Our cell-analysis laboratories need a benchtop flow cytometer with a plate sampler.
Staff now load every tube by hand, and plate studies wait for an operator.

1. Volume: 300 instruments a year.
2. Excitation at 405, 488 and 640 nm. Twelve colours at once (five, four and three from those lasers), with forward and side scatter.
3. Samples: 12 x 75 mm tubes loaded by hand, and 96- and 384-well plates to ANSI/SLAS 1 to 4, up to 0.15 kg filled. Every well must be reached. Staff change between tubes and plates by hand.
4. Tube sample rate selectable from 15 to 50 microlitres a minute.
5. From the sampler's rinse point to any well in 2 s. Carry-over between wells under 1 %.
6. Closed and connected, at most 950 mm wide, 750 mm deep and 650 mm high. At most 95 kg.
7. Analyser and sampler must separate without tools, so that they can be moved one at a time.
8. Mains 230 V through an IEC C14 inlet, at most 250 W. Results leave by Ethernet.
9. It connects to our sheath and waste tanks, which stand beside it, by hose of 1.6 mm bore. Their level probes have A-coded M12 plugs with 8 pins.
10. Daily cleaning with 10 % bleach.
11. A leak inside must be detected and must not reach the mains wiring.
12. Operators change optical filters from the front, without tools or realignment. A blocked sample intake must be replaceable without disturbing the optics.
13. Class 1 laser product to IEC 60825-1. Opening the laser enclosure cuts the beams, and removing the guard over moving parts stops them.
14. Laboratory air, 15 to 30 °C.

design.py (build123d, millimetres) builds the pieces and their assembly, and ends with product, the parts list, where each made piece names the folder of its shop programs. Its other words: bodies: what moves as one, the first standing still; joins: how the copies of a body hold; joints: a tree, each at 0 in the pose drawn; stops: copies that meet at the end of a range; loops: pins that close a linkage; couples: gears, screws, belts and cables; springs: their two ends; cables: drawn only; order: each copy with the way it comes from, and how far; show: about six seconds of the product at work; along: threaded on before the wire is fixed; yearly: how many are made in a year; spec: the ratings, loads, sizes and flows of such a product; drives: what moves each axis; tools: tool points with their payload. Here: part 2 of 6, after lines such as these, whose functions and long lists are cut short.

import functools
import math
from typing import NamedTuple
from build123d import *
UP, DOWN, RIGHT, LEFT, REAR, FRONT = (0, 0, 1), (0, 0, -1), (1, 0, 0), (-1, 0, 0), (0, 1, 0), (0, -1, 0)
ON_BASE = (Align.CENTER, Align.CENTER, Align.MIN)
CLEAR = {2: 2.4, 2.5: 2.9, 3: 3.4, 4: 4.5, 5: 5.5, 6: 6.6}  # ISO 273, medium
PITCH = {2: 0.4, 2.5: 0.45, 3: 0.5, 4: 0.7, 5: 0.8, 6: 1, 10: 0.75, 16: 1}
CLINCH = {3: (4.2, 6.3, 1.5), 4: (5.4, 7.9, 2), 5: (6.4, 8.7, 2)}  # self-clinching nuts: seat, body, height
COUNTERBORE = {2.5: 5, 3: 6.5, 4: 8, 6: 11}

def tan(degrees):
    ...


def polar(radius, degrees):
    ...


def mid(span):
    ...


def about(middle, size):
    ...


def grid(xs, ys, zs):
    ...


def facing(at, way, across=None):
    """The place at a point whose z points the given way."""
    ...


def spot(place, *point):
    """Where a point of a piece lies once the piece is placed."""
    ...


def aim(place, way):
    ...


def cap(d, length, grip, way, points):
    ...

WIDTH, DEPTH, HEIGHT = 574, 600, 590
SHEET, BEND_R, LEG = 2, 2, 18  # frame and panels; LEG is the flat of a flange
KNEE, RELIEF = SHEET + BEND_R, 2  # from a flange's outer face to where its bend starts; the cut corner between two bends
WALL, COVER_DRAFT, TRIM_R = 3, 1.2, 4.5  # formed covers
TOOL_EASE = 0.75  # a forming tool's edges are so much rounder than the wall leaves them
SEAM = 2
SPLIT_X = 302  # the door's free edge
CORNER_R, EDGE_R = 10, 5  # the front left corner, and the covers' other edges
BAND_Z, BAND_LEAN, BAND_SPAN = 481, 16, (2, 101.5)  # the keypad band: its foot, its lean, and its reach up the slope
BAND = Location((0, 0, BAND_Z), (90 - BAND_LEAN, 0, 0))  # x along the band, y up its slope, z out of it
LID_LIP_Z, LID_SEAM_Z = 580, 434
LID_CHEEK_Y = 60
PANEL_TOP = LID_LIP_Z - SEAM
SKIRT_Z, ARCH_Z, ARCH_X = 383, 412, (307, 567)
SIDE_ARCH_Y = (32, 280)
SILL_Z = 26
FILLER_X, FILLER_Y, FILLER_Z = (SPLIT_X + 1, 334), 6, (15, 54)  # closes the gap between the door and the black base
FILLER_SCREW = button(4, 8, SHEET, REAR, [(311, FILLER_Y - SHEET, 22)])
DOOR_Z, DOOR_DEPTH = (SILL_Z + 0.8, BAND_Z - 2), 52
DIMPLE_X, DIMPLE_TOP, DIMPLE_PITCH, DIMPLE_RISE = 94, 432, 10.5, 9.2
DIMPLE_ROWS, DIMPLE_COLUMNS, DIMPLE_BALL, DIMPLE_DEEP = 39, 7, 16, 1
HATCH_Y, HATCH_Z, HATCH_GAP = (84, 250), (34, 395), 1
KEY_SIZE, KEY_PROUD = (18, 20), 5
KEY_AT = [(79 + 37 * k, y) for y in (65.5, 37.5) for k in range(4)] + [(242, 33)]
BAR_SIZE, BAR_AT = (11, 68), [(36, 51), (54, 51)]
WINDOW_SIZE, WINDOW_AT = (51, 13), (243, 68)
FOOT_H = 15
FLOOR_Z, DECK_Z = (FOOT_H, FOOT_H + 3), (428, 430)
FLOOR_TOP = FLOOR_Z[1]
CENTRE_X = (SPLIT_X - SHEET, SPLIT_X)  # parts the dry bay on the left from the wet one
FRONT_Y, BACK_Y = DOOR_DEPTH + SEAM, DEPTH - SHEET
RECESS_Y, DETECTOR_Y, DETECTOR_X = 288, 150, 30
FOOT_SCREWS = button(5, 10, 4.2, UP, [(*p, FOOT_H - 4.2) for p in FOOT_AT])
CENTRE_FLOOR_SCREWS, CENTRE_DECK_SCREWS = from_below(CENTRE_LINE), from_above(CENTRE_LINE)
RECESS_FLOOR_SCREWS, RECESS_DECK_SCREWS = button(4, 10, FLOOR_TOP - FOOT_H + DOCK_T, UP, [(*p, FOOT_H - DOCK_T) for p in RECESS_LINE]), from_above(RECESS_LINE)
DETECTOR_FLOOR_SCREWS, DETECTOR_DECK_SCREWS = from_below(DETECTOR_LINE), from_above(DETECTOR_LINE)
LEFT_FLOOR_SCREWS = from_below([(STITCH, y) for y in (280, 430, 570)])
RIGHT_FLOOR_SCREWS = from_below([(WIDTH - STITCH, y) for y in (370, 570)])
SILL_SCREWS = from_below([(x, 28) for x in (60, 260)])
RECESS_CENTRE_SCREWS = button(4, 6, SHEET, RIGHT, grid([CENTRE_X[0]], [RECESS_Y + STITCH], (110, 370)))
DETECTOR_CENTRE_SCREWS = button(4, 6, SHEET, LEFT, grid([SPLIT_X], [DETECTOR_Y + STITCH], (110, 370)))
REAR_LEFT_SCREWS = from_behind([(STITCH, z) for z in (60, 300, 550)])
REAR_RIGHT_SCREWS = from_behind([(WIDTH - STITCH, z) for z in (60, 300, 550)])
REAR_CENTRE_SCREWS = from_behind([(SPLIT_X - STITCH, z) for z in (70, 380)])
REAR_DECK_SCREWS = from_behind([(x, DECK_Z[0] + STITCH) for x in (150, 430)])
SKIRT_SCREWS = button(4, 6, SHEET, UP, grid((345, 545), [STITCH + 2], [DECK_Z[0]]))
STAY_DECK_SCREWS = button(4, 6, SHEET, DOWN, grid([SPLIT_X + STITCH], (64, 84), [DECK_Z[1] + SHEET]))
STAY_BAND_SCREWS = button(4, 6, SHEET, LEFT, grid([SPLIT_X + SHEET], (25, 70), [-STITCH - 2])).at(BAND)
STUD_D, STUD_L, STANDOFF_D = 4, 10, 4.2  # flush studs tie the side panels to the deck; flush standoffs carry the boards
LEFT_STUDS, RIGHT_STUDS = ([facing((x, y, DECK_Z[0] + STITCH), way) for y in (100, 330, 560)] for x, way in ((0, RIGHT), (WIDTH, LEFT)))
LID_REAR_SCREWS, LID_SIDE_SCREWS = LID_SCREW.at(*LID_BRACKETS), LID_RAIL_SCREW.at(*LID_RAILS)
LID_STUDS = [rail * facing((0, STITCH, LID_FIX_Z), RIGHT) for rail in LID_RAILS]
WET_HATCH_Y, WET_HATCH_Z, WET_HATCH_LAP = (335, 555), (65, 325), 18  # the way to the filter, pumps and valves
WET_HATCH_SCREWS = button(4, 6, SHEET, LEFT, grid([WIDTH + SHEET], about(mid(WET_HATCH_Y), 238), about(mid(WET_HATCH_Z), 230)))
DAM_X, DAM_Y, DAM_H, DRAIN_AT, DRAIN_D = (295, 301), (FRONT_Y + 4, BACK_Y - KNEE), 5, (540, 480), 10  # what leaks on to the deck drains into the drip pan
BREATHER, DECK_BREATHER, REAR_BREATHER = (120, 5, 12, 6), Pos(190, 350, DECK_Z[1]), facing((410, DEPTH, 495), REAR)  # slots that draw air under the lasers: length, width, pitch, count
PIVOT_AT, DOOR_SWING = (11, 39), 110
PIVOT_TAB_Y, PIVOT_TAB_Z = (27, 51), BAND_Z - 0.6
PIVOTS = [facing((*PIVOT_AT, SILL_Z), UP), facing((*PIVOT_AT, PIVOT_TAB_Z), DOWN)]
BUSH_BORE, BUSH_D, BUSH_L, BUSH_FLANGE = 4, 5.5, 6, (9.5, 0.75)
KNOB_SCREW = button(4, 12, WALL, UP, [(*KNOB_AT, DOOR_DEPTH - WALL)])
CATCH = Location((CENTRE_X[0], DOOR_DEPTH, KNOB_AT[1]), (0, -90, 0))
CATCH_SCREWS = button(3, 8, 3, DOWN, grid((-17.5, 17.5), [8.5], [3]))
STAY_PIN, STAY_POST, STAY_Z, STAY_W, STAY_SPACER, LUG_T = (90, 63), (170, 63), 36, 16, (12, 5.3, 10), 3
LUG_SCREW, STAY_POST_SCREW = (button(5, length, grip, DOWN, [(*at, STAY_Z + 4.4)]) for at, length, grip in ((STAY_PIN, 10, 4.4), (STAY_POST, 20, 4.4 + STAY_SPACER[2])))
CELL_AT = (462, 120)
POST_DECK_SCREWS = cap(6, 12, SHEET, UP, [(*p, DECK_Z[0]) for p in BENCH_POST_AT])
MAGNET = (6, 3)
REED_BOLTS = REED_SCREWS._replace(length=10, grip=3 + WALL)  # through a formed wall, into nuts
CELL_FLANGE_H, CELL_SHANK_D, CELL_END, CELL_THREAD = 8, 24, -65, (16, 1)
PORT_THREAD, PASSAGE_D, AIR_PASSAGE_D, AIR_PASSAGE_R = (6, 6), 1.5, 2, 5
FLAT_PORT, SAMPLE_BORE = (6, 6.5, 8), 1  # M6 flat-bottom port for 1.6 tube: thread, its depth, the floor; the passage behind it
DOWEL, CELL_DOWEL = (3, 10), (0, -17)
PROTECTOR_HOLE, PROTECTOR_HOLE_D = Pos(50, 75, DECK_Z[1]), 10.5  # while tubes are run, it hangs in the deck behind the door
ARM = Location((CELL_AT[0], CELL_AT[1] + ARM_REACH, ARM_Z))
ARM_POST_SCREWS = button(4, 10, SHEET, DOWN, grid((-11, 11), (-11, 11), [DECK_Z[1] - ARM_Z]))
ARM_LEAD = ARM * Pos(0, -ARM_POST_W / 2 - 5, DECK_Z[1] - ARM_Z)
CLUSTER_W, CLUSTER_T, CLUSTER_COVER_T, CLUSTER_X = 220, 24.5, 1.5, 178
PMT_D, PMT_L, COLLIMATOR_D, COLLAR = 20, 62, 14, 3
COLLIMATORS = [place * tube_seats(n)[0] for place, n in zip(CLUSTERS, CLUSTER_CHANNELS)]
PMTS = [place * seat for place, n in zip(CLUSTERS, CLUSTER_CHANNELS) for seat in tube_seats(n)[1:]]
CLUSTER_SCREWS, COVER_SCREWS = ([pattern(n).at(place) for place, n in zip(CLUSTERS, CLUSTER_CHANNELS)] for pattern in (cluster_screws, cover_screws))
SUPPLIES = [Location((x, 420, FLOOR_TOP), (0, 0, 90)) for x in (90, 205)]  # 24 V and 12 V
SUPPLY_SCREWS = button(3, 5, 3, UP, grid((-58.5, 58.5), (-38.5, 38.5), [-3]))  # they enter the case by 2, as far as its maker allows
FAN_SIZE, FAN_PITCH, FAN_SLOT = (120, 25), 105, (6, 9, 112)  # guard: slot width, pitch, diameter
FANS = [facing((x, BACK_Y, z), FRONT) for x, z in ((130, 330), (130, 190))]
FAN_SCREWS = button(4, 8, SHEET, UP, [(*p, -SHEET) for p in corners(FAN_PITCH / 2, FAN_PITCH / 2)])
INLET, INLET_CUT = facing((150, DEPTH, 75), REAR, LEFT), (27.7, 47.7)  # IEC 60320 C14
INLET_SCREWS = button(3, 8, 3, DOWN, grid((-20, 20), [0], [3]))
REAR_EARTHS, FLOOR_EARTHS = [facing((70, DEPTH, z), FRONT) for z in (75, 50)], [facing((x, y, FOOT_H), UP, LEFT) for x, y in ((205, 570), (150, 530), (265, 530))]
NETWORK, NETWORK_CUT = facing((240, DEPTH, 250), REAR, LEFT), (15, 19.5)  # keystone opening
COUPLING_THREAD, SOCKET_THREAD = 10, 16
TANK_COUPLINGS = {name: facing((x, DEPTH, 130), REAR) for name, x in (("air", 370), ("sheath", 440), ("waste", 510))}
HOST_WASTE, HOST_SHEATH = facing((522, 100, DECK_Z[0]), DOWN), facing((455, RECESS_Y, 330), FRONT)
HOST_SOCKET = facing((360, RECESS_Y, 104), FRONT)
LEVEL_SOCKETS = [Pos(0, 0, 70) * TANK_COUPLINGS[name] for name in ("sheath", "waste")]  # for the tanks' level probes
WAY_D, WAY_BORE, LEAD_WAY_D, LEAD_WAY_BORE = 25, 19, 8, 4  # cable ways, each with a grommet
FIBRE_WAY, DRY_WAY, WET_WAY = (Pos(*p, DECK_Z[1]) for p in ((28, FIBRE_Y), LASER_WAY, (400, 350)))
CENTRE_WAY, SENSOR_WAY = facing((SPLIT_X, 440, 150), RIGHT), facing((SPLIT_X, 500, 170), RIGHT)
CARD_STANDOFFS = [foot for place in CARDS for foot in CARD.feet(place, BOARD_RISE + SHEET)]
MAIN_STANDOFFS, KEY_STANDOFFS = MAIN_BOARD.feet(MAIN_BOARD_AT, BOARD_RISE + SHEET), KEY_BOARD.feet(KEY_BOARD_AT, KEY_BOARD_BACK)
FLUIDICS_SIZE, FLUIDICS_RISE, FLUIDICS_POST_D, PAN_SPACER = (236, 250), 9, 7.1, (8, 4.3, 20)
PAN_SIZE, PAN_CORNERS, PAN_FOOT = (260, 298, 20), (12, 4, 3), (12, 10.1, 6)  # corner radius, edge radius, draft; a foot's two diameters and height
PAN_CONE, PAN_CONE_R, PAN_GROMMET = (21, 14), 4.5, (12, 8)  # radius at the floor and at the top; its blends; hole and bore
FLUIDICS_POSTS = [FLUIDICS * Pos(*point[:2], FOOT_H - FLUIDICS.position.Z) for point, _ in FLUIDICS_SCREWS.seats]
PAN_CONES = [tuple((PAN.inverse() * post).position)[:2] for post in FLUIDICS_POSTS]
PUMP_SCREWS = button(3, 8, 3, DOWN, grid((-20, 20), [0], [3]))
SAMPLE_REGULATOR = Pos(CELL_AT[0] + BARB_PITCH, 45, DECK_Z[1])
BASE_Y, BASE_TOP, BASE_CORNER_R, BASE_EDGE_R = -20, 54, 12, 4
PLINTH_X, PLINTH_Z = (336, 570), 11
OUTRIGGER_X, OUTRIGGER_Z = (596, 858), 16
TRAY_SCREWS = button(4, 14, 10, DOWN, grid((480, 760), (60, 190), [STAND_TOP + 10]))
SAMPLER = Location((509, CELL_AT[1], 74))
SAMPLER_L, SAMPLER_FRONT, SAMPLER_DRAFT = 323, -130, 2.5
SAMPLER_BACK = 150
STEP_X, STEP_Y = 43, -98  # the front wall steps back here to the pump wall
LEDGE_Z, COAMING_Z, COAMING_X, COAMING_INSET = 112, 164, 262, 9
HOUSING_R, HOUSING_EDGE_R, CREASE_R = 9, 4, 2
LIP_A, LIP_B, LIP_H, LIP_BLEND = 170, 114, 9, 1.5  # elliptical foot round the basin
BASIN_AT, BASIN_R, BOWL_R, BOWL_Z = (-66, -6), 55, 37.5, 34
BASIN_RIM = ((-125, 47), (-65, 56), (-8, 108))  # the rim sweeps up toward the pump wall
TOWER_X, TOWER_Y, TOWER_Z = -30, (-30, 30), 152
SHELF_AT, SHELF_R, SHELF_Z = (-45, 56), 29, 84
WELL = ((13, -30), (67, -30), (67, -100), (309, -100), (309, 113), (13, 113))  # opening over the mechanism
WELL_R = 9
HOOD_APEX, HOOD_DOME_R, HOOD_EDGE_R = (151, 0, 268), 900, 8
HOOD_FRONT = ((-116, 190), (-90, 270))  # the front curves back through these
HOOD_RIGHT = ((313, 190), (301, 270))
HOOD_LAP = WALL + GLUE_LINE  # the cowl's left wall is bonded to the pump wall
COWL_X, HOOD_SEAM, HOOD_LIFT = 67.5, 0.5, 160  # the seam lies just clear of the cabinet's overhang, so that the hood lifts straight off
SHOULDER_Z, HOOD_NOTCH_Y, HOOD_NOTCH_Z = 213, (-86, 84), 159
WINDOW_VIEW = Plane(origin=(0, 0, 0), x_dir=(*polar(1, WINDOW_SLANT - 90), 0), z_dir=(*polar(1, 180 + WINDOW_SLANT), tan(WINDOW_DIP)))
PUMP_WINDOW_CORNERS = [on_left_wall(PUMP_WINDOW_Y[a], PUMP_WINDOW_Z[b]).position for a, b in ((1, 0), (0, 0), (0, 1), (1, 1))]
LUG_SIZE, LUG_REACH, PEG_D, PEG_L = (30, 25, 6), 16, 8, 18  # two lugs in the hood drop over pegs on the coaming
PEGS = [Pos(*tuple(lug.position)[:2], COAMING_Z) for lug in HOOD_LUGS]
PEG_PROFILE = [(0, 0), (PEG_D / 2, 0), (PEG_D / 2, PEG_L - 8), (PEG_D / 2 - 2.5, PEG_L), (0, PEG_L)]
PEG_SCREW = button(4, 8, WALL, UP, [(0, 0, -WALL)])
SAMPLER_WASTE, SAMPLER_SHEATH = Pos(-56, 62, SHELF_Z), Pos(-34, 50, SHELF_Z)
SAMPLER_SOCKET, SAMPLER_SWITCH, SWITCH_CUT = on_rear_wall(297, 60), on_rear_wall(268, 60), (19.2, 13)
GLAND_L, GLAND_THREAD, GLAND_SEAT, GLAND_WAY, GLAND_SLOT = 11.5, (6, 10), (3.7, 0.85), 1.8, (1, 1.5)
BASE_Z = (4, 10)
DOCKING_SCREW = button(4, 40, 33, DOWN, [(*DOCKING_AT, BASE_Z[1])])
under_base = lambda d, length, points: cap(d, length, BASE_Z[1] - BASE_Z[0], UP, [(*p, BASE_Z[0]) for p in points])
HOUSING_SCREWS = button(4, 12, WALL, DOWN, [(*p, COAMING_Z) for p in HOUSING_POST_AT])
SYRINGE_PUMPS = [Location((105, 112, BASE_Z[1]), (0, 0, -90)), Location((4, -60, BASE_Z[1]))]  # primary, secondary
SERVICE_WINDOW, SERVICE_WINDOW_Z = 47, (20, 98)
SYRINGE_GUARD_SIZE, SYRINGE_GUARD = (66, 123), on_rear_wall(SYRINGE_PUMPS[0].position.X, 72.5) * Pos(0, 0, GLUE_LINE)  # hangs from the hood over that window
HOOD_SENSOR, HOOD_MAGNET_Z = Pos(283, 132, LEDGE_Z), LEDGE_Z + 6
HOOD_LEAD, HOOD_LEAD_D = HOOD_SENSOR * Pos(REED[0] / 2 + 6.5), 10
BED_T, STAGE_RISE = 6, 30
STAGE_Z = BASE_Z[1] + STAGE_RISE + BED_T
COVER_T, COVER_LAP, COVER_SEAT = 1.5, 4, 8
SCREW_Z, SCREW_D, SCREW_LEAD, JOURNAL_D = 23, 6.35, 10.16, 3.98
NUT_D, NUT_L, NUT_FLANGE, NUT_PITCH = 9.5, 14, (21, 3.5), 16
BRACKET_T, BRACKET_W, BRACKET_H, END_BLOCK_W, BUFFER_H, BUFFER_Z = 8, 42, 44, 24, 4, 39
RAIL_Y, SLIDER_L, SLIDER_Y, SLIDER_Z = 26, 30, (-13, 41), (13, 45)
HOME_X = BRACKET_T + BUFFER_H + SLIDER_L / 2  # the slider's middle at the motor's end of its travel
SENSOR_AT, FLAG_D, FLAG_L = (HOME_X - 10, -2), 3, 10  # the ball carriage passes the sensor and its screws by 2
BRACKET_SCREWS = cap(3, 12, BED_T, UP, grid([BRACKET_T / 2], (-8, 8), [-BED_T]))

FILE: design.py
NUT_SCREWS = cap(2.5, 30, SLIDER_L - 3, LEFT, grid([SLIDER_L / 2 - 3], about(0, NUT_PITCH), [SCREW_Z]))
SLIDER_SCREWS = cap(3, 12, 9, DOWN, grid((-7.5, 7.5), about(RAIL_Y, 20), [SLIDER_Z[0] + 9]))
LOAD_SCREWS = cap(3, 8, 2.8, DOWN, grid((-7.5, 7.5), (-7, RAIL_Y), [SLIDER_Z[1] + 2.8]))
LOAD_DOWELS = [Pos(0, y, SLIDER_Z[1] - DOWEL[1] / 2) for y in (-7, RAIL_Y)]


class Guide(NamedTuple):
    """A miniature ball rail and its carriage."""
    width: float
    height: float
    waist: float
    pitch: float
    hole: tuple  # bore, counterbore, depth
    carriage: tuple  # length, width, underside, top
    taps: tuple  # pitch along, pitch across, thread, depth


RAIL_12 = Guide(12, 8, 10, 25, (3.5, 6, 4.5), (34.7, 27, 3, 13), (15, 20, 3, 3.5))
RAIL_7 = Guide(7, 4.8, 5.8, 15, (2.4, 4.2, 2.3), (22.5, 17, 1.5, 8), (8, 12, 2, 2.5))


def rail_holes(guide, length):
    count = int((length - 8) // guide.pitch) + 1
    return [(k - (count - 1) / 2) * guide.pitch for k in range(count)]


class Stage(NamedTuple):
    """One level axis: its frame in the sampler, its travel, and how far the slider stands from home."""
    frame: Location
    travel: float
    stands: float

    @property
    def slider(self):
        return self.frame * Pos(HOME_X + self.stands)

    @property
    def end_block(self):
        return self.frame * Pos(2 * HOME_X + self.travel - BRACKET_T)

    @property
    def rail(self):
        return self.frame * Pos(HOME_X + self.travel / 2, RAIL_Y)

    @property
    def rail_length(self):
        return self.travel + 36

    @property
    def screw_length(self):
        return 2 * HOME_X + self.travel - 2

    @property
    def sensor(self):
        return self.frame * Pos(*SENSOR_AT)

    @property
    def rail_screws(self):
        return cap(3, 8, 3.5, DOWN, grid(rail_holes(RAIL_12, self.rail_length), [0], [3.5])).at(self.rail)

    @property
    def bed_screws(self):
        return BRACKET_SCREWS.at(self.frame, self.end_block)


# The probe reaches 36 in front of the plate's middle and 54 to each side; a 384-well plate needs 33.75 and 51.75.
PROBE_X, PORT_Y, PLATE_Y = 187, 77, -12
PLATE_X_STAGE = Stage(Pos(136, -30, STAGE_Z), 108, 54)
PLATE_Y_STAGE = Stage(Location((PROBE_X + 39, -63, STAGE_Z + SLIDER_Z[1] + BED_T), (0, 0, 90)), 70, 35)
PROBE_Y_STAGE = Stage(Location((32, 108, STAGE_Z), (0, 0, -90)), 92, 2)  # the port lies 2 inside the travel
STAGES = (PLATE_X_STAGE, PLATE_Y_STAGE, PROBE_Y_STAGE)
SADDLE_X, SADDLE_Y, SADDLE_TONGUE = (-2, 2 * HOME_X + PLATE_Y_STAGE.travel + 2), (-23, 41), (-26, 21)
MICROPLATE, WELL_PITCH, WELL_D = (127.76, 85.48, 14.35), 9, 6.9  # ANSI/SLAS 1, 2 and 4
NEST_SIZE, NEST_FLOOR, NEST_FINGER, NEST_WINDOW = (136, 94, 10), 6, 34, ((-56, 2), (-34, 34))
NEST_POCKET, NEST_RELIEF, NEST_LEAD_IN = (128.6, 86.3), 4, 1.5  # the largest ANSI/SLAS 1 plate is 128.26 x 85.98, with corners from R1.6
NEST = Pos(PROBE_X, PLATE_Y, STAGE_Z + 2 * SLIDER_Z[1] + BED_T)
# The leads of plate Y roll in a loop between a clip on the splash cover and one under the saddle's tongue, well below the housing's ledge.
CLIP_SIZE, CLIP_Z, CLIP_PITCH, LOOP_Y, LOOP_LEG = (12, 14, 6.5), 3.2, 3.6, -80, 38
LOOP_X = PLATE_Y_STAGE.frame.position.X - mid((SADDLE_TONGUE[1], SADDLE_Y[1]))
CLIPS = [Pos(LOOP_X, LOOP_Y, STAGE_Z + COVER_T), Location((LOOP_X, LOOP_Y, STAGE_Z + SLIDER_Z[1]), (0, 180, 0))]

# Probe Z: its frame stands on the probe's slider, under the lead screw.
LIFT_X, LIFT_TRAVEL, LIFT_SCREW_D, LIFT_LEAD = 33, 40, 4.76, 5.08
LIFT = Pos(LIFT_X, PORT_Y, STAGE_Z + SLIDER_Z[1])
LIFT_MOTOR_SIZE, LIFT_MOTOR_L, LIFT_MOTOR_PITCH = 28, 32, 23  # NEMA 11
COLUMN_X, COLUMN_Y, COLUMN_H, COLUMN_FOOT_Y = (-19, 31), (14, 20), 117.5, -12
SHELF_SPAN, SHELF_W, LIFT_SCREW_L = (45, 51), 38, 60
MOTOR_RELIEF = 0.5  # the column clears the motor all round, so that only its pilot places it
LIFT_RAIL_X, LIFT_RAIL_L, LIFT_CARRIAGE_Z = 22.5, 64, 103.5
LIFT_RAIL = facing((LIFT_RAIL_X, COLUMN_Y[0], LIFT_CARRIAGE_Z - LIFT_TRAVEL / 2), FRONT, UP)
LIFT_NUT_D, LIFT_NUT_L, LIFT_NUT_FLANGE, LIFT_NUT_PITCH = 8, 9, (18, 2.5), 13
PROBE_ARM_T, ROOT_Z, BOOM_Z, PROBE_REACH = 12, (SHELF_SPAN[1] + LIFT_TRAVEL, 113), (128, 136), PROBE_X - LIFT_X
ROOT_X, RISER_X = -16, 21
LIFT_STOP, LIFT_SENSOR = facing((ROOT_X + 3, COLUMN_Y[1], ROOT_Z[1] + 1.5), FRONT), facing((-3, COLUMN_Y[0], 106), FRONT, LEFT)
LIFT_MAGNET = facing((-8, PROBE_ARM_T / 2 - MAGNET[1], 106), REAR)
COLUMN_SCREWS = cap(3, 12, BED_T, DOWN, [(*point[:2], SLIDER_Z[1] + BED_T) for point, _ in LOAD_SCREWS.seats])
SHELF_SCREWS = cap(3, 12, BED_T, FRONT, grid((-15.5, 15.5), [COLUMN_Y[1]], [mid(SHELF_SPAN)]))
LIFT_MOTOR_SCREWS = cap(2.5, 8, BED_T, DOWN, grid(about(0, LIFT_MOTOR_PITCH), about(0, LIFT_MOTOR_PITCH), [SHELF_SPAN[1]]))
LIFT_RAIL_SCREWS = cap(2, 6, 2.5, DOWN, grid(rail_holes(RAIL_7, LIFT_RAIL_L), [0], [2.5])).at(LIFT_RAIL)
PROBE_ARM_SCREWS = cap(2, 14, PROBE_ARM_T, REAR, grid(about(LIFT_RAIL_X, 12), [-PROBE_ARM_T / 2], about(LIFT_CARRIAGE_Z, 8)))
LIFT_NUT_SCREWS = cap(2, 25, ROOT_Z[1] - ROOT_Z[0], DOWN, grid(about(0, LIFT_NUT_PITCH), [0], [ROOT_Z[1]]))
# The probe's holder slides in the boom's head against a spring of 0.35 N/mm: 2.8 N seated and 8 N at the end, 1.2 N m on the carriage.
HEAD_Z, HEAD_L, STEM_D, OVERTRAVEL = (125, 141), 16, 6, 15
SPRING_WIRE, SPRING_D, SPRING_COILS, SPRING_FREE, SPRING_POCKET = 0.6, 8, 8, 31, (8.5, 8)
SPRING_L = OVERTRAVEL + SPRING_POCKET[1]
E_CLIP, E_CLIP_Z = (5, 11, 0.7), HEAD_Z[0] - HEAD_Z[1] - OVERTRAVEL  # DIN 6799: groove, outside, thickness; its top, from the top of the head
STEM_END, STEM_BORE, PROBE_SEAT, PROBE_NUT_H = E_CLIP_Z - 2.5, 2.5, (1.65, -6), 10
PROBE_TUBE, PROBE_TIP = (1.6, 0.4, (-61.5, PROBE_NUT_H - FLAT_PORT[2])), (0.3, 1.2)  # its top is flush with the port's floor; its tip is tapered to enter the O-ring
stem_r = STEM_D / 2 - 0.015
PROBE_NUT_PROFILE = [(STEM_BORE / 2, STEM_END), (stem_r - 0.3, STEM_END), (stem_r, STEM_END + 0.3), (stem_r, E_CLIP_Z - E_CLIP[2]), (E_CLIP[0] / 2, E_CLIP_Z - E_CLIP[2]), (E_CLIP[0] / 2, E_CLIP_Z + 0.04),
                     (stem_r, E_CLIP_Z + 0.04), (stem_r, 0), (5, 0), (5, PROBE_NUT_H - 0.5), (4.5, PROBE_NUT_H), (PROBE_SEAT[0] / 2, PROBE_NUT_H), (PROBE_SEAT[0] / 2, PROBE_SEAT[1]), (STEM_BORE / 2, PROBE_SEAT[1])]
PROBE, PROBE_FITTING = LIFT * Pos(PROBE_REACH, 0, HEAD_Z[1]), Pos(0, 0, PROBE_NUT_H)
PORT_POST_H, PORT_POST_D, PORT_SOCKET = 104, 18, (10, 10)
PORT_H, PORT_D, PORT_CUP, PORT_FLOOR = 43, 20, (8, 33), 16
PORT_FLAT = (-6, 26)  # lets the nest pass
WELL_Z, INJECT_Z = -18, -38  # probe Z: 1.2 over a well's floor; in the port, 2 above the end of the travel
PORT_POST_PROFILE = [(0, 0), (PORT_POST_D / 2 - 0.5, 0), (PORT_POST_D / 2, 0.5), (PORT_POST_D / 2, PORT_POST_H - 0.5), (PORT_POST_D / 2 - 0.5, PORT_POST_H), (0, PORT_POST_H)]
PORT_PROFILE = [(0, -9), (4.45, -9), (4.95, -8.5), (4.95, 0), (PORT_D / 2, 0), (PORT_D / 2, PORT_H - 0.5), (PORT_D / 2 - 0.5, PORT_H), (0, PORT_H)]
PORT_GLAND, PORT_LOCK = Pos(0, 0, PORT_CUP[1]), facing((PORT_POST_D / 2, 0, PORT_POST_H - 5), RIGHT)
PORT_FITTINGS = [facing((0, PORT_D / 2, z), REAR) for z in (17, 37)]  # to the secondary pump; overflow
PORT_POST, PORT = Pos(PROBE_X, PORT_Y, BASE_Z[1]), Pos(PROBE_X, PORT_Y, BASE_Z[1] + PORT_POST_H)
PORT_POST_SCREW = under_base(5, 16, [(PROBE_X, PORT_Y)])


# ================================================================ features shared by many pieces
def block(x, y, z, mode=Mode.ADD):
    """A box between three spans."""
    with Locations((mid(x), mid(y), mid(z))):
        Box(abs(x[1] - x[0]), abs(y[1] - y[0]), abs(z[1] - z[0]), mode=mode)


def rod(at, way, d, length, mode=Mode.ADD):
    """A cylinder that starts at a point and runs the given way."""
    with Locations(facing(at, way)):
        Cylinder(d / 2, length, align=ON_BASE, mode=mode)


def drill(at, way, d, depth):
    rod(at, way, d, depth, Mode.SUBTRACT)


def clearance(*sets, over=0):
    """Holes that the screws pass; with over, counterbores for their heads up to so far above the seat."""
    for screws in sets:
        with Locations(*[facing(*seat) for seat in screws.seats]):
            with Locations((0, 0, -0.5)):
                Cylinder(CLEAR[screws.d] / 2, screws.grip + 0.5, align=ON_BASE, mode=Mode.SUBTRACT)
            if over:
                with Locations((0, 0, -over)):
                    Cylinder(COUNTERBORE[screws.d] / 2, over, align=ON_BASE, mode=Mode.SUBTRACT)


def threaded(at, way, d, depth):
    """A tapped hole, and the three pitches that its drill goes further."""
    with Locations(facing(at, way)):
        Cylinder(d / 2, depth, align=ON_BASE, mode=Mode.SUBTRACT)
        Cylinder(round((d - PITCH[d]) * 20) / 40, depth + 3 * PITCH[d], align=ON_BASE, mode=Mode.SUBTRACT)


def thread_depth(screws):
    return math.ceil(2 * (screws.length - screws.grip + 1.5 * PITCH[screws.d])) / 2


def tapped(*sets, through=0):
    """The threads that the screws go into: blind, or plain holes so deep."""
    for screws in sets:
        for point, way in screws.seats:
            mouth = Vector(point) + Vector(way) * screws.grip
            drill(mouth, way, screws.d, through) if through else threaded(mouth, way, screws.d, thread_depth(screws))


def clinched(*sets, through=SHEET):
    """The seats of the self-clinching nuts that the screws go into."""
    for screws in sets:
        for point, way in screws.seats:
            drill(Vector(point) + Vector(way) * screws.grip, way, CLINCH[screws.d][0], through)


def bore(places, d, depth):
    """Holes that start at the places and run along their z."""
    with Locations(*places):
        Cylinder(d / 2, depth, align=ON_BASE, mode=Mode.SUBTRACT)


def fluid_port(place, reach):
    """An M6 port under a fitting's seat, and the passage behind it."""
    d, depth = PORT_THREAD
    for size, length in ((d, depth), (d - PITCH[d], depth + 1.5 * PITCH[d]), (PASSAGE_D, reach)):
        panel_hole(place, size, length)
    core = (d - PITCH[d]) / 2
    with Locations(place * facing((0, 0, -depth - 1.5 * PITCH[d]), DOWN)):
        Cone(core, 0, core / tan(59), align=ON_BASE, mode=Mode.SUBTRACT)  # the tap drill's point


def flat_port(place, reach=0):
    """The port of a flangeless fitting, whose ferrule seals on the flat floor, and the passage behind it."""
    d, depth, floor = FLAT_PORT
    for size, length in ((d, depth), (d - PITCH[d], floor), (SAMPLE_BORE, reach or floor)):
        panel_hole(place, size, length)


def relieved_pocket(place, size, depth, relief):
    """A pocket under a place; round reliefs let sharp corners in."""
    with BuildSketch(Plane(place)) as pocket:
        Rectangle(*size)
        with GridLocations(*size, 2, 2):
            Circle(relief / 2)
    extrude(pocket.sketch, -depth, mode=Mode.SUBTRACT)


def gland_seat(place, reach):
    """The thread for a gland, the O-ring's seat under it, and the passage behind."""
    d, depth = GLAND_THREAD
    for size, length in ((d, depth), (d - PITCH[d], GLAND_L), (GLAND_SEAT[0], GLAND_L + GLAND_SEAT[1]), (GLAND_WAY, reach)):
        panel_hole(place, size, length)


def breather(place):
    length, width, pitch, count = BREATHER
    with BuildSketch(Plane(place)) as slots:
        with GridLocations(0, pitch, 1, count):
            SlotOverall(length, width)
    extrude(slots.sketch, -SHEET, mode=Mode.SUBTRACT)


def hexagon(flats, span):
    plate(outline([polar(flats / math.sqrt(3), 60 * k) for k in range(6)]), "z", span)


def outline(points, radius=0):
    """A polygon; a third number in a point rounds that corner, and radius all others."""
    with BuildSketch() as shape:
        Polygon(*[p[:2] for p in points], align=None)
        for p in points:
            if r := (p[2] if len(p) > 2 else radius):
                fillet(shape.vertices().sort_by_distance((p[0], p[1], 0))[0], r)
    face = shape.face()
    return face if face.normal_at().Z > 0 else -face


def patch(u, v, radius=0):
    """A rectangle between two spans."""
    return outline([(u[0], v[0]), (u[1], v[0]), (u[1], v[1]), (u[0], v[1])], radius)


def panel_cut(place, size, depth, radius=0):
    """A window of that size under a place."""
    extrude(Plane(place).offset(1) * patch(about(0, size[0]), about(0, size[1]), radius), -depth - 1, mode=Mode.SUBTRACT)


def panel_hole(place, d, depth):
    with Locations(place * Pos(0, 0, -depth)):
        Cylinder(d / 2, depth + 1, align=ON_BASE, mode=Mode.SUBTRACT)


def plate(shape, normal, span, mode=Mode.ADD):
    """An outline drawn in the two other axes, extruded over a span of the axis "x", "y" or "z"."""
    plane = {"x": Plane.YZ.offset(span[0]), "y": Plane.XZ.offset(-span[1]), "z": Plane.XY.offset(span[0])}[normal]
    extrude(plane * shape, span[1] - span[0], dir=plane.z_dir, mode=mode)


def turned(profile):
    """A profile of (radius, z) revolved about z."""
    revolve(Plane.XZ * outline(profile), Axis.Z)


def flange(start, end, outward, inward, length, angle=90, t=SHEET, r=BEND_R):
    """A bend and its flat, on the sheet's edge from start to end. The edge lies on the face inside the bend;
    outward leaves the sheet, inward is the side that it bends to, and length is the flat beyond the bend."""
    out, side, edge = Vector(outward), Vector(inward), Vector(end) - Vector(start)
    arc = lambda radius, a: (radius * math.sin(math.radians(a)), r - radius * math.cos(math.radians(a)))
    run = Vector(polar(length, angle))
    with BuildSketch() as section:
        with BuildLine():
            ThreePointArc(arc(r, 0), arc(r, angle / 2), arc(r, angle))
            Polyline(arc(r, angle), run + arc(r, angle), run + arc(r + t, angle), arc(r + t, angle))
            ThreePointArc(arc(r + t, angle), arc(r + t, angle / 2), arc(r + t, 0))
            Line(arc(r + t, 0), arc(r, 0))
        make_face()
    extrude(Plane(origin=start, x_dir=out, z_dir=out.cross(side)) * section.face(), edge.length, dir=edge.normalized())


def arch(span, normal, depth):
    """The arch under the overhang."""
    with BuildSketch() as shape:
        with BuildLine():
            ThreePointArc((span[1], SKIRT_Z), (mid(span), ARCH_Z), (span[0], SKIRT_Z))
            Line((span[0], SKIRT_Z), (span[1], SKIRT_Z))
        make_face()
    plate(shape.face(), normal, depth, Mode.SUBTRACT)


def grown(span, by):
    return span[0] - by, span[1] + by


def eased(radius, wall):
    return radius - wall + (TOOL_EASE if wall else 0)


def mound(x, y, z, corner, edge, draft, wall=0):
    """A drafted block with round corners and a round top edge. With a wall: the room inside it, open below."""
    lean, below = tan(draft), 10 if wall else 0
    grow = below * lean - wall
    with BuildPart() as body:
        extrude(Plane.XY.offset(z[0] - below) * patch((x[0] - grow, x[1] + grow), (y[0] - grow, y[1] + grow)), z[1] - z[0] + below - wall, taper=draft)
        fillet([e for e in body.edges() if abs(e.tangent_at(0.5).Z) > 0.9], corner - wall)
        fillet(body.faces().sort_by(Axis.Z)[-1].edges(), eased(edge, wall))
    return body.part


# ================================================================ formed covers
@functools.cache
def door_body(wall=0):
    """The door lies on its rim, x across and y up; with a wall, the forming tool."""
    lean, below = tan(COVER_DRAFT), 10 if wall else 0
    grow = below * lean - wall
    with BuildPart() as body:
        extrude(Plane.XY.offset(-below) * patch((-grow, SPLIT_X + grow), (DOOR_Z[0] - grow, DOOR_Z[1] + grow)), DOOR_DEPTH + below - wall, taper=COVER_DRAFT)
        fillet(body.faces().sort_by(Axis.Z)[-1].edges().sort_by(Axis.X)[0], CORNER_R - wall)
        rim = body.faces().sort_by(Axis.Z)[0].edges()
        fillet([e for e in body.edges() if e not in rim and (e.center().X > SPLIT_X / 2 or e.length < SPLIT_X)], EDGE_R - wall)
    return body.part


def dimple_places():
    return [(DIMPLE_X + (k - (DIMPLE_COLUMNS - 1 - row % 2) / 2) * DIMPLE_PITCH, DIMPLE_TOP - row * DIMPLE_RISE)
            for row in range(DIMPLE_ROWS) for k in range(DIMPLE_COLUMNS - row % 2)]


def make_door():
    with BuildPart() as door:
        add(door_body())
        add(door_body(WALL), mode=Mode.SUBTRACT)
        clearance(KNOB_SCREW)
        for z, way in ((DOOR_Z[0], REAR), (DOOR_Z[1], FRONT)):  # for the pivot bushes
            drill((PIVOT_AT[0], z, DOOR_DEPTH - PIVOT_AT[1]), way, BUSH_D + 0.3, WALL + 1)
        with Locations(*[(x, y, DOOR_DEPTH + DIMPLE_BALL / 2 - DIMPLE_DEEP) for x, y in dimple_places()]):
            Sphere(DIMPLE_BALL / 2, arc_size2=-50, align=None, mode=Mode.SUBTRACT)
    return door.part


@functools.cache
def lid_body(wall=0):
    """The lid before it is trimmed; with a wall, the forming tool."""
    lean, foot = tan(COVER_DRAFT), LID_SEAM_Z - (10 if wall else 0)
    top, slant = HEIGHT - wall, wall / math.cos(math.radians(BAND_LEAN))
    knee = BAND_Z - wall * tan(BAND_LEAN / 2)
    side = [(slant + (knee - BAND_Z) * tan(BAND_LEAN) - (knee - foot) * lean, foot), (slant + (knee - BAND_Z) * tan(BAND_LEAN), knee), (slant + (top - BAND_Z) * tan(BAND_LEAN), top),
            (DEPTH - wall - (top - LID_LIP_Z) * lean, top), (DEPTH - wall + (LID_LIP_Z - foot) * lean, foot)]
    front = [(wall - (LID_LIP_Z - foot) * lean, foot), (wall + (top - LID_LIP_Z) * lean, top),
             (WIDTH - wall - (top - LID_SEAM_Z) * lean, top), (WIDTH - wall + (LID_SEAM_Z - foot) * lean, foot)]
    with BuildPart() as body:
        plate(outline(side), "x", (-10, WIDTH + 10))
        plate(outline(front), "y", (-10, DEPTH + 10), Mode.INTERSECT)
        fillet(body.edges().filter_by(Axis.X).sort_by_distance((WIDTH / 2, 0, knee))[0], CORNER_R - wall)
        upright = [e for e in body.edges() if abs(e.tangent_at(0.5).Z) > 0.9]
        fillet([e for e in upright if e.center().X < SPLIT_X], CORNER_R - wall)
        fillet([e for e in body.edges() if abs(e.tangent_at(0.5).Z) > 0.9 and e.center().X > SPLIT_X], eased(EDGE_R + 1, wall))
        fillet(body.faces().sort_by(Axis.Z)[-1].edges(), eased(EDGE_R, wall))
    return body.part


def make_lid():
    with BuildPart() as lid:
        add(lid_body())
        add(lid_body(WALL), mode=Mode.SUBTRACT)
        plate(patch((-20, SPLIT_X + SEAM), (LID_SEAM_Z - 20, LID_LIP_Z), TRIM_R), "y", (-10, DEPTH + 10), Mode.SUBTRACT)  # only a lip over the keypad and the left panel
        plate(patch((LID_CHEEK_Y, DEPTH + 20), (LID_SEAM_Z - 20, LID_LIP_Z), TRIM_R), "x", (0, WIDTH + 10), Mode.SUBTRACT)  # and over the right and rear panels
    return lid.part


def plinth_body(wall=0):
    return mound((PLINTH_X[0], PLINTH_X[1] + 30), (BASE_Y, RECESS_Y + 30), (PLINTH_Z, BASE_TOP), BASE_CORNER_R, BASE_EDGE_R, SAMPLER_DRAFT, wall)


def make_plinth():
    with BuildPart() as plinth:
        add(plinth_body())
        add(plinth_body(WALL), mode=Mode.SUBTRACT)
        block((0, PLINTH_X[1]), (BASE_Y - 1, RECESS_Y - 1), (0, BASE_TOP + 1), Mode.INTERSECT)  # open to the rear and the right
        clearance(TRAY_SCREWS)
    return plinth.part


def outrigger_body(wall=0):
    return mound((OUTRIGGER_X[0] - 30, OUTRIGGER_X[1]), (BASE_Y, RECESS_Y + 8), (OUTRIGGER_Z, BASE_TOP), BASE_CORNER_R, BASE_EDGE_R, SAMPLER_DRAFT, wall)


def make_outrigger_cover():
    with BuildPart() as cover:
        add(outrigger_body())
        add(outrigger_body(WALL), mode=Mode.SUBTRACT)
        block((0, OUTRIGGER_X[0]), (BASE_Y - 1, DEPTH), (0, BASE_TOP + 1), Mode.SUBTRACT)  # open toward the plinth
        clearance(TRAY_SCREWS, DOCKING_SCREW.at(SAMPLER))
    return cover.part


def round_mound(at, radius, top, edge, wall=0):
    """A drafted round boss of the sampler's housing."""
    lean, below = tan(SAMPLER_DRAFT), 10 if wall else 0
    with BuildPart() as boss:
        with Locations((*at, -below)):
            Cone(radius - wall + below * lean, radius - wall - (top - wall) * lean, top - wall + below, align=ON_BASE)
        fillet(boss.edges().sort_by(Axis.Z)[-1], eased(edge, wall))
    return boss.part


def lip_body(wall=0):
    lean, below = tan(SAMPLER_DRAFT), 10 if wall else 0
    with BuildPart() as lip:
        for z in (-below, LIP_H - wall):
            with BuildSketch(Plane((STEP_X, 0, z))):
                Ellipse(LIP_A - wall - z * lean, LIP_B - wall - z * lean)
        loft(ruled=True)
        fillet(lip.faces().sort_by(Axis.Z)[-1].edges(), eased(HOUSING_EDGE_R, wall))
    return lip.part


def basin_body(wall=0):
    """The catch basin under the injection tube: a ring whose rim sweeps up to the pump wall."""
    lean, below, top = tan(SAMPLER_DRAFT), 10 if wall else 0, COAMING_Z
    with BuildPart() as bowl:
        with Locations((*BASIN_AT, BOWL_Z - wall)):
            Cone(BOWL_R + wall, BOWL_R + wall + (top - BOWL_Z) * lean, top - BOWL_Z, align=ON_BASE)
        fillet(bowl.edges().sort_by(Axis.Z)[0], 3 + wall)
    rim = Edge.make_three_point_arc(*[(x, 0, z) for x, z in BASIN_RIM])
    with BuildPart() as basin:
        with Locations((*BASIN_AT, -below)):
            Cone(BASIN_R - wall + below * lean, BASIN_R - wall - top * lean, top + below, align=ON_BASE)
        drill(rim.arc_center - Vector(0, 2 * BASIN_R, 0), REAR, 2 * (rim.radius + wall), 4 * BASIN_R)
        add(bowl.part, mode=Mode.SUBTRACT)
        fillet(basin.faces().filter_by(GeomType.CYLINDER)[0].edges(), HOUSING_EDGE_R + 0.5 - wall)
    return basin.part


def merged(first, second, wall):
    """Two bodies as one, with a blend up each crease between them."""
    both = first + second
    return both.fillet(CREASE_R + wall, [e for e in new_edges(first, second, combined=both) if abs(e.tangent_at(0.5).Z) > 0.9 and e.length > 20])


@functools.cache
def housing_body(wall=0):
    """The sampler's housing before its openings are cut; with a wall, the forming tool."""
    shape = (HOUSING_R, HOUSING_EDGE_R, SAMPLER_DRAFT, wall)
    front, back = SAMPLER_FRONT + COAMING_INSET, SAMPLER_BACK - COAMING_INSET
    stage_bay = mound((STEP_X, SAMPLER_L), (SAMPLER_FRONT, SAMPLER_BACK), (0, LEDGE_Z), *shape)
    pump_bay = mound((0, STEP_X + 40), (STEP_Y, SAMPLER_BACK), (0, LEDGE_Z), *shape)
    tower = mound((TOWER_X, 40), TOWER_Y, (0, TOWER_Z), *shape)
    basin, shelf, lip = basin_body(wall), round_mound(SHELF_AT, SHELF_R, SHELF_Z, HOUSING_EDGE_R, wall), lip_body(wall)
    rise = LIP_BLEND + 0.4 * wall
    with BuildPart() as body:
        for pair in ((stage_bay, pump_bay), (pump_bay, tower), (basin, shelf)):
            add(merged(*pair, wall))
        add(mound((STEP_X + COAMING_INSET, COAMING_X), (front, back), (0, COAMING_Z), *shape))
        add(mound((0, STEP_X + 50), (STEP_Y + COAMING_INSET / 2, back), (0, COAMING_Z), *shape))
        add(lip)
        over_lip = extrude(Pos(0, 0, -1) * lip.faces().sort_by(Axis.Z)[-1], 2 * LIP_H, UP, mode=Mode.PRIVATE)
        for upright in (pump_bay, tower, basin, shelf):  # each flares into the lip
            foot = section(upright, Plane.XY.offset(LIP_H - wall + rise), mode=Mode.PRIVATE).face()
            flare = extrude(foot, rise + 0.2, DOWN, taper=-45, mode=Mode.PRIVATE)
            add(flare & over_lip if upright is pump_bay else flare)
    return body.part


def make_sampler_housing():
    window = outline([tuple(WINDOW_VIEW.to_local_coords(corner))[:2] for corner in PUMP_WINDOW_CORNERS], TRIM_R)
    with BuildPart() as housing:
        add(housing_body())
        add(housing_body(WALL), mode=Mode.SUBTRACT)
        plate(outline(WELL, WELL_R), "z", (LEDGE_Z - 5, COAMING_Z + 1), Mode.SUBTRACT)
        extrude(WINDOW_VIEW.offset(10) * window, 110, mode=Mode.SUBTRACT)
        plate(patch(about(SYRINGE_PUMPS[0].position.X, SERVICE_WINDOW), SERVICE_WINDOW_Z, TRIM_R), "y", (SAMPLER_BACK - 10, SAMPLER_BACK), Mode.SUBTRACT)  # to change the primary syringe
        plate(patch(about(SAMPLER_SWITCH.position.X, SWITCH_CUT[0]), about(SAMPLER_SWITCH.position.Z, SWITCH_CUT[1]), 1), "y", (SAMPLER_BACK - 10, SAMPLER_BACK), Mode.SUBTRACT)
        panel_hole(SAMPLER_SOCKET, SOCKET_THREAD + 0.3, WALL + 1)
        for place in (SAMPLER_WASTE, SAMPLER_SHEATH):
            panel_hole(place, COUPLING_THREAD + 0.3, WALL + 1)
        panel_hole(HOOD_LEAD, HOOD_LEAD_D, WALL + 1)
        clearance(HOUSING_SCREWS, REED_BOLTS.at(HOOD_SENSOR), PEG_SCREW.at(*PEGS))
    return housing.part


def hood_front(wall, foot):
    return [(SAMPLER_FRONT + foot * tan(SAMPLER_DRAFT) + wall, foot), *[(y + wall, z) for y, z in HOOD_FRONT]]


@functools.cache
def hood_body(wall=0):
    """Hood and cowl before they are trimmed; with a wall, the tool that forms both."""
    lean, foot = tan(SAMPLER_DRAFT), LEDGE_Z - (10 if wall else 0)
    back = lambda z: SAMPLER_BACK - z * lean - wall
    left = lambda z: STEP_X + z * lean - HOOD_LAP + wall
    with BuildPart() as body:
        with BuildSketch(Plane.YZ):
            with BuildLine():
                curve = ThreePointArc(*hood_front(wall, foot))
                Polyline(curve @ 1, (back(HOOD_FRONT[1][1]), HOOD_FRONT[1][1]), (back(foot), foot), curve @ 0)
            make_face()
        extrude(amount=SAMPLER_L)
        with BuildSketch(Plane.XZ):
            with BuildLine():
                curve = ThreePointArc((SAMPLER_L - foot * lean - wall, foot), *[(x - wall, z) for x, z in HOOD_RIGHT])
                Polyline(curve @ 1, (left(HOOD_RIGHT[1][1]), HOOD_RIGHT[1][1]), (left(foot), foot), curve @ 0)
            make_face()
        extrude(amount=SAMPLER_BACK, both=True, mode=Mode.INTERSECT)
        with Locations(Location(Vector(HOOD_APEX) - (0, 0, HOOD_DOME_R), (90, 0, 0))):
            Sphere(HOOD_DOME_R - wall, mode=Mode.INTERSECT)
        fillet([e for e in body.edges() if e.center().Z > foot + 1], HOOD_EDGE_R - wall)
        edge = LEDGE_Z * lean
        add(mound((edge - HOOD_LAP, STEP_X + 40), (STEP_Y + edge - WALL, SAMPLER_BACK - edge), (LEDGE_Z, SHOULDER_Z), HOOD_EDGE_R, HOOD_EDGE_R - 2, SAMPLER_DRAFT, wall))
    return body.part


def make_hood():
    with BuildPart() as hood:
        add(hood_body())
        add(hood_body(WALL), mode=Mode.SUBTRACT)
        block((-10, COWL_X + HOOD_SEAM), about(0, 3 * SAMPLER_BACK), (0, HEIGHT), Mode.SUBTRACT)
    return hood.part


def make_cowl():
    """The black surround that closes the hood's left end and stays on the housing."""
    with BuildPart() as cowl:
        add(hood_body())
        add(hood_body(WALL), mode=Mode.SUBTRACT)
        block((COWL_X, SAMPLER_L), about(0, 3 * SAMPLER_BACK), (0, HEIGHT), Mode.SUBTRACT)
        plate(patch(HOOD_NOTCH_Y, (LEDGE_Z - 20, HOOD_NOTCH_Z), TRIM_R), "x", (-10, 20), Mode.SUBTRACT)  # clears the pump and the tower
    return cowl.part


def make_hood_lug():
    width, length, thickness = LUG_SIZE
    with BuildPart() as lug:
        plate(outline([(-width / 2, LUG_REACH), (-width / 2, LUG_REACH - length, 8), (width / 2, LUG_REACH - length, 8), (width / 2, LUG_REACH)]), "z", (0, thickness))
        drill((0, 0, 0), UP, PEG_D + 0.7, thickness)
    return lug.part


def make_syringe_guard():
    """Bonded to the hood, so that it comes off only with the hood, whose switch cuts the drives."""
    width, height = SYRINGE_GUARD_SIZE
    with BuildPart() as guard:
        plate(patch(about(0, width), about(0, height), 4), "z", (0, WALL))
    return guard.part


def make_hood_peg():
    with BuildPart() as peg:
        turned(PEG_PROFILE)
        threaded((0, 0, 0), UP, PEG_SCREW.d, thread_depth(PEG_SCREW))
    return peg.part

def pan_body(wall=0):
    """The pan lies bottom up, so that its cones are dimples."""
    (length, width, height), (foot, top) = PAN_SIZE, PAN_CONE
    lean = (foot - top) / (height - WALL)
    radius = lambda z: top + z * lean - (WALL - wall) * math.hypot(1, lean)
    with BuildPart() as body:
        add(mound(about(0, length), about(0, width), (0, height), *PAN_CORNERS, wall))
        low, high = WALL - wall, height - wall
        dimple = outline([(0, low), (radius(low), low, PAN_CONE_R - WALL + wall), (radius(high), high, PAN_CONE_R + WALL - wall), (foot + 8, high), (foot + 8, high + 1), (0, high + 1)])
        with Locations(*PAN_CONES):
            add(revolve(Plane.XZ * dimple, Axis.Z, mode=Mode.PRIVATE), mode=Mode.SUBTRACT)
    return body.part


def make_drip_pan():
    with BuildPart() as pan:
        add(pan_body())
        add(pan_body(WALL), mode=Mode.SUBTRACT)
        bore([Pos(*at) for at in PAN_CONES], PAN_GROMMET[0], WALL)
    return pan.part


# ================================================================ frame and panels
LOW, HIGH, BACK = FLOOR_TOP + KNEE, DECK_Z[0] - KNEE, BACK_Y - KNEE  # where the walls' bends start
SIDE_FLANGE = KNEE + LEG + SEAM  # room for a side panel's flange


def make_floor():
    with BuildPart() as floor:
        plate(outline([(0, 0, CORNER_R), (SPLIT_X, 0), (SPLIT_X, RECESS_Y), (WIDTH, RECESS_Y), (WIDTH, DEPTH), (0, DEPTH)], 2), "z", FLOOR_Z)
        clearance(CENTRE_FLOOR_SCREWS, RECESS_FLOOR_SCREWS, DETECTOR_FLOOR_SCREWS, LEFT_FLOOR_SCREWS, RIGHT_FLOOR_SCREWS, SILL_SCREWS, SUPPLY_SCREWS.at(*SUPPLIES))
        clinched(FOOT_SCREWS, through=FLOOR_TOP - FOOT_H)
        bore(FLUIDICS_POSTS, FLUIDICS_POST_D, FLOOR_TOP - FOOT_H)
        bore(FLOOR_EARTHS, STUD_D, FLOOR_TOP - FOOT_H)
        drill((*PIVOT_AT, FOOT_H), UP, CLEAR[5], 3)
    return floor.part


def sill_blank():
    with BuildPart() as sill:
        back, (x, y) = FRONT_Y - 0.5, STAY_POST
        tongue = [(x + 25, back, 6), (x + 10, y + 11, 6), (x - 10, y + 11, 6), (x - 25, back, 6)]  # under the stay's post
        end = FILLER_X[0] + 2 * (FILLER_SCREW.seats[0][0][0] - FILLER_X[0])
        lug = [(SPLIT_X, FILLER_Y, 0), (end, FILLER_Y), (end, FILLER_Y + 16), (SPLIT_X, FILLER_Y + 16)]  # behind the filler
        plate(outline([(0, 0, CORNER_R), (SPLIT_X, 0), *lug, (SPLIT_X, back), *tongue, (0, back)], 2), "z", (FLOOR_TOP, SILL_Z))
    return sill.part


def make_sill():
    with BuildPart() as sill:
        add(sill_blank())
        tapped(FILLER_SCREW)
        tapped(SILL_SCREWS, STAY_POST_SCREW, through=SILL_Z - FLOOR_TOP)
        panel_hole(PIVOTS[0], 5, SILL_Z - FLOOR_TOP)
    return sill.part


def make_filler():
    with BuildPart() as filler:
        plate(patch(FILLER_X, FILLER_Z, 1), "y", (FILLER_Y - SHEET, FILLER_Y))
        clearance(FILLER_SCREW)
    return filler.part


def make_centre_wall():
    x = CENTRE_X[0]
    rim = [(FRONT_Y, LOW), (BACK - RELIEF, LOW), (BACK, LOW + RELIEF), (BACK, HIGH - RELIEF), (BACK - RELIEF, HIGH), (FRONT_Y, HIGH)]
    with BuildPart() as wall:
        plate(outline(rim), "x", CENTRE_X)
        for k, way in ((0, DOWN), (2, REAR), (4, UP)):
            flange((x, *rim[k]), (x, *rim[k + 1]), way, LEFT, LEG)
        clearance(RECESS_CENTRE_SCREWS, DETECTOR_CENTRE_SCREWS)
        clinched(CENTRE_FLOOR_SCREWS, CENTRE_DECK_SCREWS, REAR_CENTRE_SCREWS, CATCH_SCREWS.at(CATCH))
        bore(MAIN_STANDOFFS, STANDOFF_D, SHEET)
        for way in (CENTRE_WAY, SENSOR_WAY):
            panel_hole(way, WAY_D, SHEET)
    return wall.part


def make_detector_wall():
    y, right, end = DETECTOR_Y + SHEET, CENTRE_X[0] - KNEE, SPLIT_X - SIDE_FLANGE - SEAM
    rim = [(DETECTOR_X, LOW), (end, LOW), (right, LOW + 8), (right, HIGH - 8), (end, HIGH), (DETECTOR_X, HIGH)]
    with BuildPart() as wall:
        plate(outline(rim), "y", (DETECTOR_Y, y))
        for k, way in ((0, DOWN), (2, RIGHT), (4, UP)):
            flange((rim[k][0], y, rim[k][1]), (rim[k + 1][0], y, rim[k + 1][1]), way, REAR, LEG)
        clinched(DETECTOR_FLOOR_SCREWS, DETECTOR_DECK_SCREWS, DETECTOR_CENTRE_SCREWS, *CLUSTER_SCREWS)
        bore(CARD_STANDOFFS, STANDOFF_D, SHEET)
        for places, d in ((PMTS, PMT_D), (COLLIMATORS, COLLIMATOR_D)):
            for place in places:
                panel_hole(place, d + 1, CLUSTER_T + SHEET)
    return wall.part


def make_recess_wall():
    y, left, right, end = RECESS_Y + SHEET, SPLIT_X + KNEE, WIDTH - SHEET - 0.5, WIDTH - SIDE_FLANGE - SEAM
    rim = [(end, HIGH), (left + RELIEF, HIGH), (left, HIGH - RELIEF), (left, LOW + RELIEF), (left + RELIEF, LOW), (end, LOW),
           (end + RELIEF, LOW + RELIEF), (right, LOW + RELIEF), (right, HIGH - RELIEF), (end + RELIEF, HIGH - RELIEF)]
    with BuildPart() as wall:
        plate(outline(rim), "y", (RECESS_Y, y))
        for k, way in ((0, UP), (2, LEFT), (4, DOWN)):
            flange((rim[k][0], y, rim[k][1]), (rim[k + 1][0], y, rim[k + 1][1]), way, REAR, LEG)
        clinched(RECESS_FLOOR_SCREWS, RECESS_DECK_SCREWS, RECESS_CENTRE_SCREWS)
        panel_hole(HOST_SHEATH, COUPLING_THREAD + 0.3, SHEET)
        panel_hole(HOST_SOCKET, SOCKET_THREAD + 0.3, SHEET)
    return wall.part


def make_deck():
    left, right, notch, cheek = SHEET + KNEE, WIDTH - SHEET - KNEE, BACK - 8, LID_CHEEK_Y + 2 * SEAM
    rim = [(right, cheek), (right, notch), (WIDTH - SIDE_FLANGE - SEAM, BACK), (SIDE_FLANGE + SEAM, BACK), (left, notch), (left, FRONT_Y + 3),
           (SPLIT_X + SEAM, FRONT_Y + 3, 1), (SPLIT_X + SEAM, KNEE + 1, 2), (right - RELIEF, KNEE + 1, 2), (right - RELIEF, cheek - RELIEF)]
    with BuildPart() as deck:
        plate(outline(rim), "z", DECK_Z)
        for k, way in ((0, RIGHT), (2, REAR), (4, LEFT)):
            flange((*rim[k], DECK_Z[1]), (*rim[k + 1], DECK_Z[1]), way, UP, LEG)
        clearance(CENTRE_DECK_SCREWS, RECESS_DECK_SCREWS, DETECTOR_DECK_SCREWS, SKIRT_SCREWS, POST_DECK_SCREWS, ARM_POST_SCREWS.at(ARM))
        clinched(STAY_DECK_SCREWS, REAR_DECK_SCREWS, PUMP_SCREWS.at(SAMPLE_REGULATOR))
        breather(DECK_BREATHER)
        bore(LEFT_STUDS + RIGHT_STUDS, CLEAR[5], 2 * SHEET)
        for place, d in ((FIBRE_WAY, WAY_D), (DRY_WAY, WAY_D), (WET_WAY, WAY_D), (HOST_WASTE, COUPLING_THREAD + 0.3), (ARM_LEAD, LEAD_WAY_D),
                         (Pos(*CELL_AT, DECK_Z[1]), CELL_SHANK_D + 4), (Pos(*DRAIN_AT, DECK_Z[1]), DRAIN_D), (PROTECTOR_HOLE, PROTECTOR_HOLE_D)):
            panel_hole(place, d, SHEET)
    return deck.part


def keypad_cutouts(depth):
    for at in KEY_AT:
        panel_cut(BAND * Pos(*at), [size + 0.8 for size in KEY_SIZE], depth, 3)
    for at in BAR_AT:
        panel_cut(BAND * Pos(*at), [size + 0.6 for size in BAR_SIZE], depth, BAR_SIZE[0] / 2 - 0.5)
    panel_cut(BAND * Pos(*WINDOW_AT), [size + 0.6 for size in WINDOW_SIZE], depth, 1)


def make_left_panel():
    """The left side; its front end is bent round into the sloping keypad band."""
    foot, head = (spot(BAND, 0, y, -CORNER_R)[1:] for y in BAND_SPAN)
    tab, (tab_front, tab_back) = PIVOT_TAB_Z + KNEE, PIVOT_TAB_Y
    rim = [(FRONT_Y, LOW), (BACK - RELIEF, LOW), (BACK, LOW + RELIEF), (BACK, PANEL_TOP), (head[0] + 6, PANEL_TOP), head, foot,
           (tab_front - 2, foot[1]), (tab_front - 2, tab + 1), (tab_front, tab + 1), (tab_front, tab), (tab_back, tab), (tab_back, tab + 1), (FRONT_Y, tab + 1)]
    with BuildPart() as panel:
        plate(outline(rim), "x", (0, SHEET))
        for k, way in ((0, DOWN), (2, REAR), (10, DOWN)):
            flange((SHEET, *rim[k]), (SHEET, *rim[k + 1]), way, RIGHT, LEG)
        flange((SHEET, *foot), (SHEET, *head), aim(BAND, UP), RIGHT, SPLIT_X - CORNER_R - KNEE, r=CORNER_R - SHEET)
        flange(*[spot(BAND, SPLIT_X - KNEE, y, -SHEET) for y in BAND_SPAN], RIGHT, aim(BAND, DOWN), LEG)
        block(grown(CENTRE_X, 1), (0, FRONT_Y), (DECK_Z[0], BAND_Z), Mode.SUBTRACT)  # over the door
        plate(patch(grown(HATCH_Y, HATCH_GAP), grown(HATCH_Z, HATCH_GAP), 4), "x", (0, SHEET), Mode.SUBTRACT)
        keypad_cutouts(SHEET)
        clinched(LEFT_FLOOR_SCREWS, REAR_LEFT_SCREWS, STAY_BAND_SCREWS)
        panel_hole(PIVOTS[1], CLEAR[5], SHEET)
        bore(LEFT_STUDS + LID_STUDS, STUD_D, SHEET)
        bore(KEY_STANDOFFS, STANDOFF_D, SHEET)
    return panel.part


def make_right_panel():
    x, cheek, seam = WIDTH - SHEET, LID_CHEEK_Y + SEAM, LID_SEAM_Z - SEAM
    rim = [(RECESS_Y, LOW), (BACK - RELIEF, LOW), (BACK, LOW + RELIEF), (BACK, PANEL_TOP), (cheek, PANEL_TOP, 3), (cheek, seam, 1),
           (SIDE_FLANGE, seam, 1), (SIDE_FLANGE, SKIRT_Z, 1), (RECESS_Y, SKIRT_Z, 1)]
    with BuildPart() as panel:
        plate(outline(rim), "x", (x, WIDTH))
        arch(SIDE_ARCH_Y, "x", (x, WIDTH))
        for k, way in ((0, DOWN), (2, REAR)):
            flange((x, *rim[k]), (x, *rim[k + 1]), way, LEFT, LEG)
        plate(patch(WET_HATCH_Y, WET_HATCH_Z, 8), "x", (x, WIDTH), Mode.SUBTRACT)
        clinched(RIGHT_FLOOR_SCREWS, REAR_RIGHT_SCREWS, WET_HATCH_SCREWS)
        clearance(LID_SIDE_SCREWS)
        bore(RIGHT_STUDS, STUD_D, SHEET)
    return panel.part


def make_service_cover():
    with BuildPart() as cover:
        plate(patch(grown(WET_HATCH_Y, WET_HATCH_LAP), grown(WET_HATCH_Z, WET_HATCH_LAP), 8), "x", (WIDTH, WIDTH + SHEET))
        clearance(WET_HATCH_SCREWS)
    return cover.part


def make_skirt():
    left, right, top = SPLIT_X + SEAM, WIDTH - KNEE, LID_SEAM_Z - SEAM - KNEE
    with BuildPart() as skirt:
        plate(outline([(left, SKIRT_Z, 1), (right, SKIRT_Z), (right, top - RELIEF), (right - RELIEF, top), (left, top)]), "y", (0, SHEET))
        arch(ARCH_X, "y", (0, SHEET))
        flange((left, SHEET, top), (right - RELIEF, SHEET, top), UP, REAR, LEG)
        flange((right, SHEET, SKIRT_Z), (right, SHEET, top - RELIEF), RIGHT, REAR, LEG)
        clinched(SKIRT_SCREWS)
    return skirt.part


def make_rear_panel():
    slot, pitch, guard = FAN_SLOT
    rows = [(k - 5.5) * pitch for k in range(12)]
    with BuildPart() as panel:
        plate(patch((SHEET, WIDTH - SHEET), (FLOOR_TOP, PANEL_TOP), 2), "y", (BACK_Y, DEPTH))
        with BuildSketch(*[Plane(fan) for fan in FANS]):
            for y in rows:
                with Locations((0, y)):
                    SlotOverall(2 * round(math.sqrt((guard / 2) ** 2 - y ** 2)), slot)
        extrude(amount=-SHEET, mode=Mode.SUBTRACT)
        clearance(REAR_LEFT_SCREWS, REAR_RIGHT_SCREWS, REAR_CENTRE_SCREWS, REAR_DECK_SCREWS, LID_REAR_SCREWS, FAN_SCREWS.at(*FANS))
        panel_cut(INLET, INLET_CUT, SHEET, 1)
        panel_cut(NETWORK, NETWORK_CUT, SHEET, 0.5)
        breather(REAR_BREATHER)
        clinched(INLET_SCREWS.at(INLET))
        bore(REAR_EARTHS, STUD_D, SHEET)
        for place in TANK_COUPLINGS.values():
            panel_hole(place, COUPLING_THREAD + 0.3, SHEET)
        for place in LEVEL_SOCKETS:
            panel_hole(place, SOCKET_THREAD + 0.3, SHEET)
    return panel.part
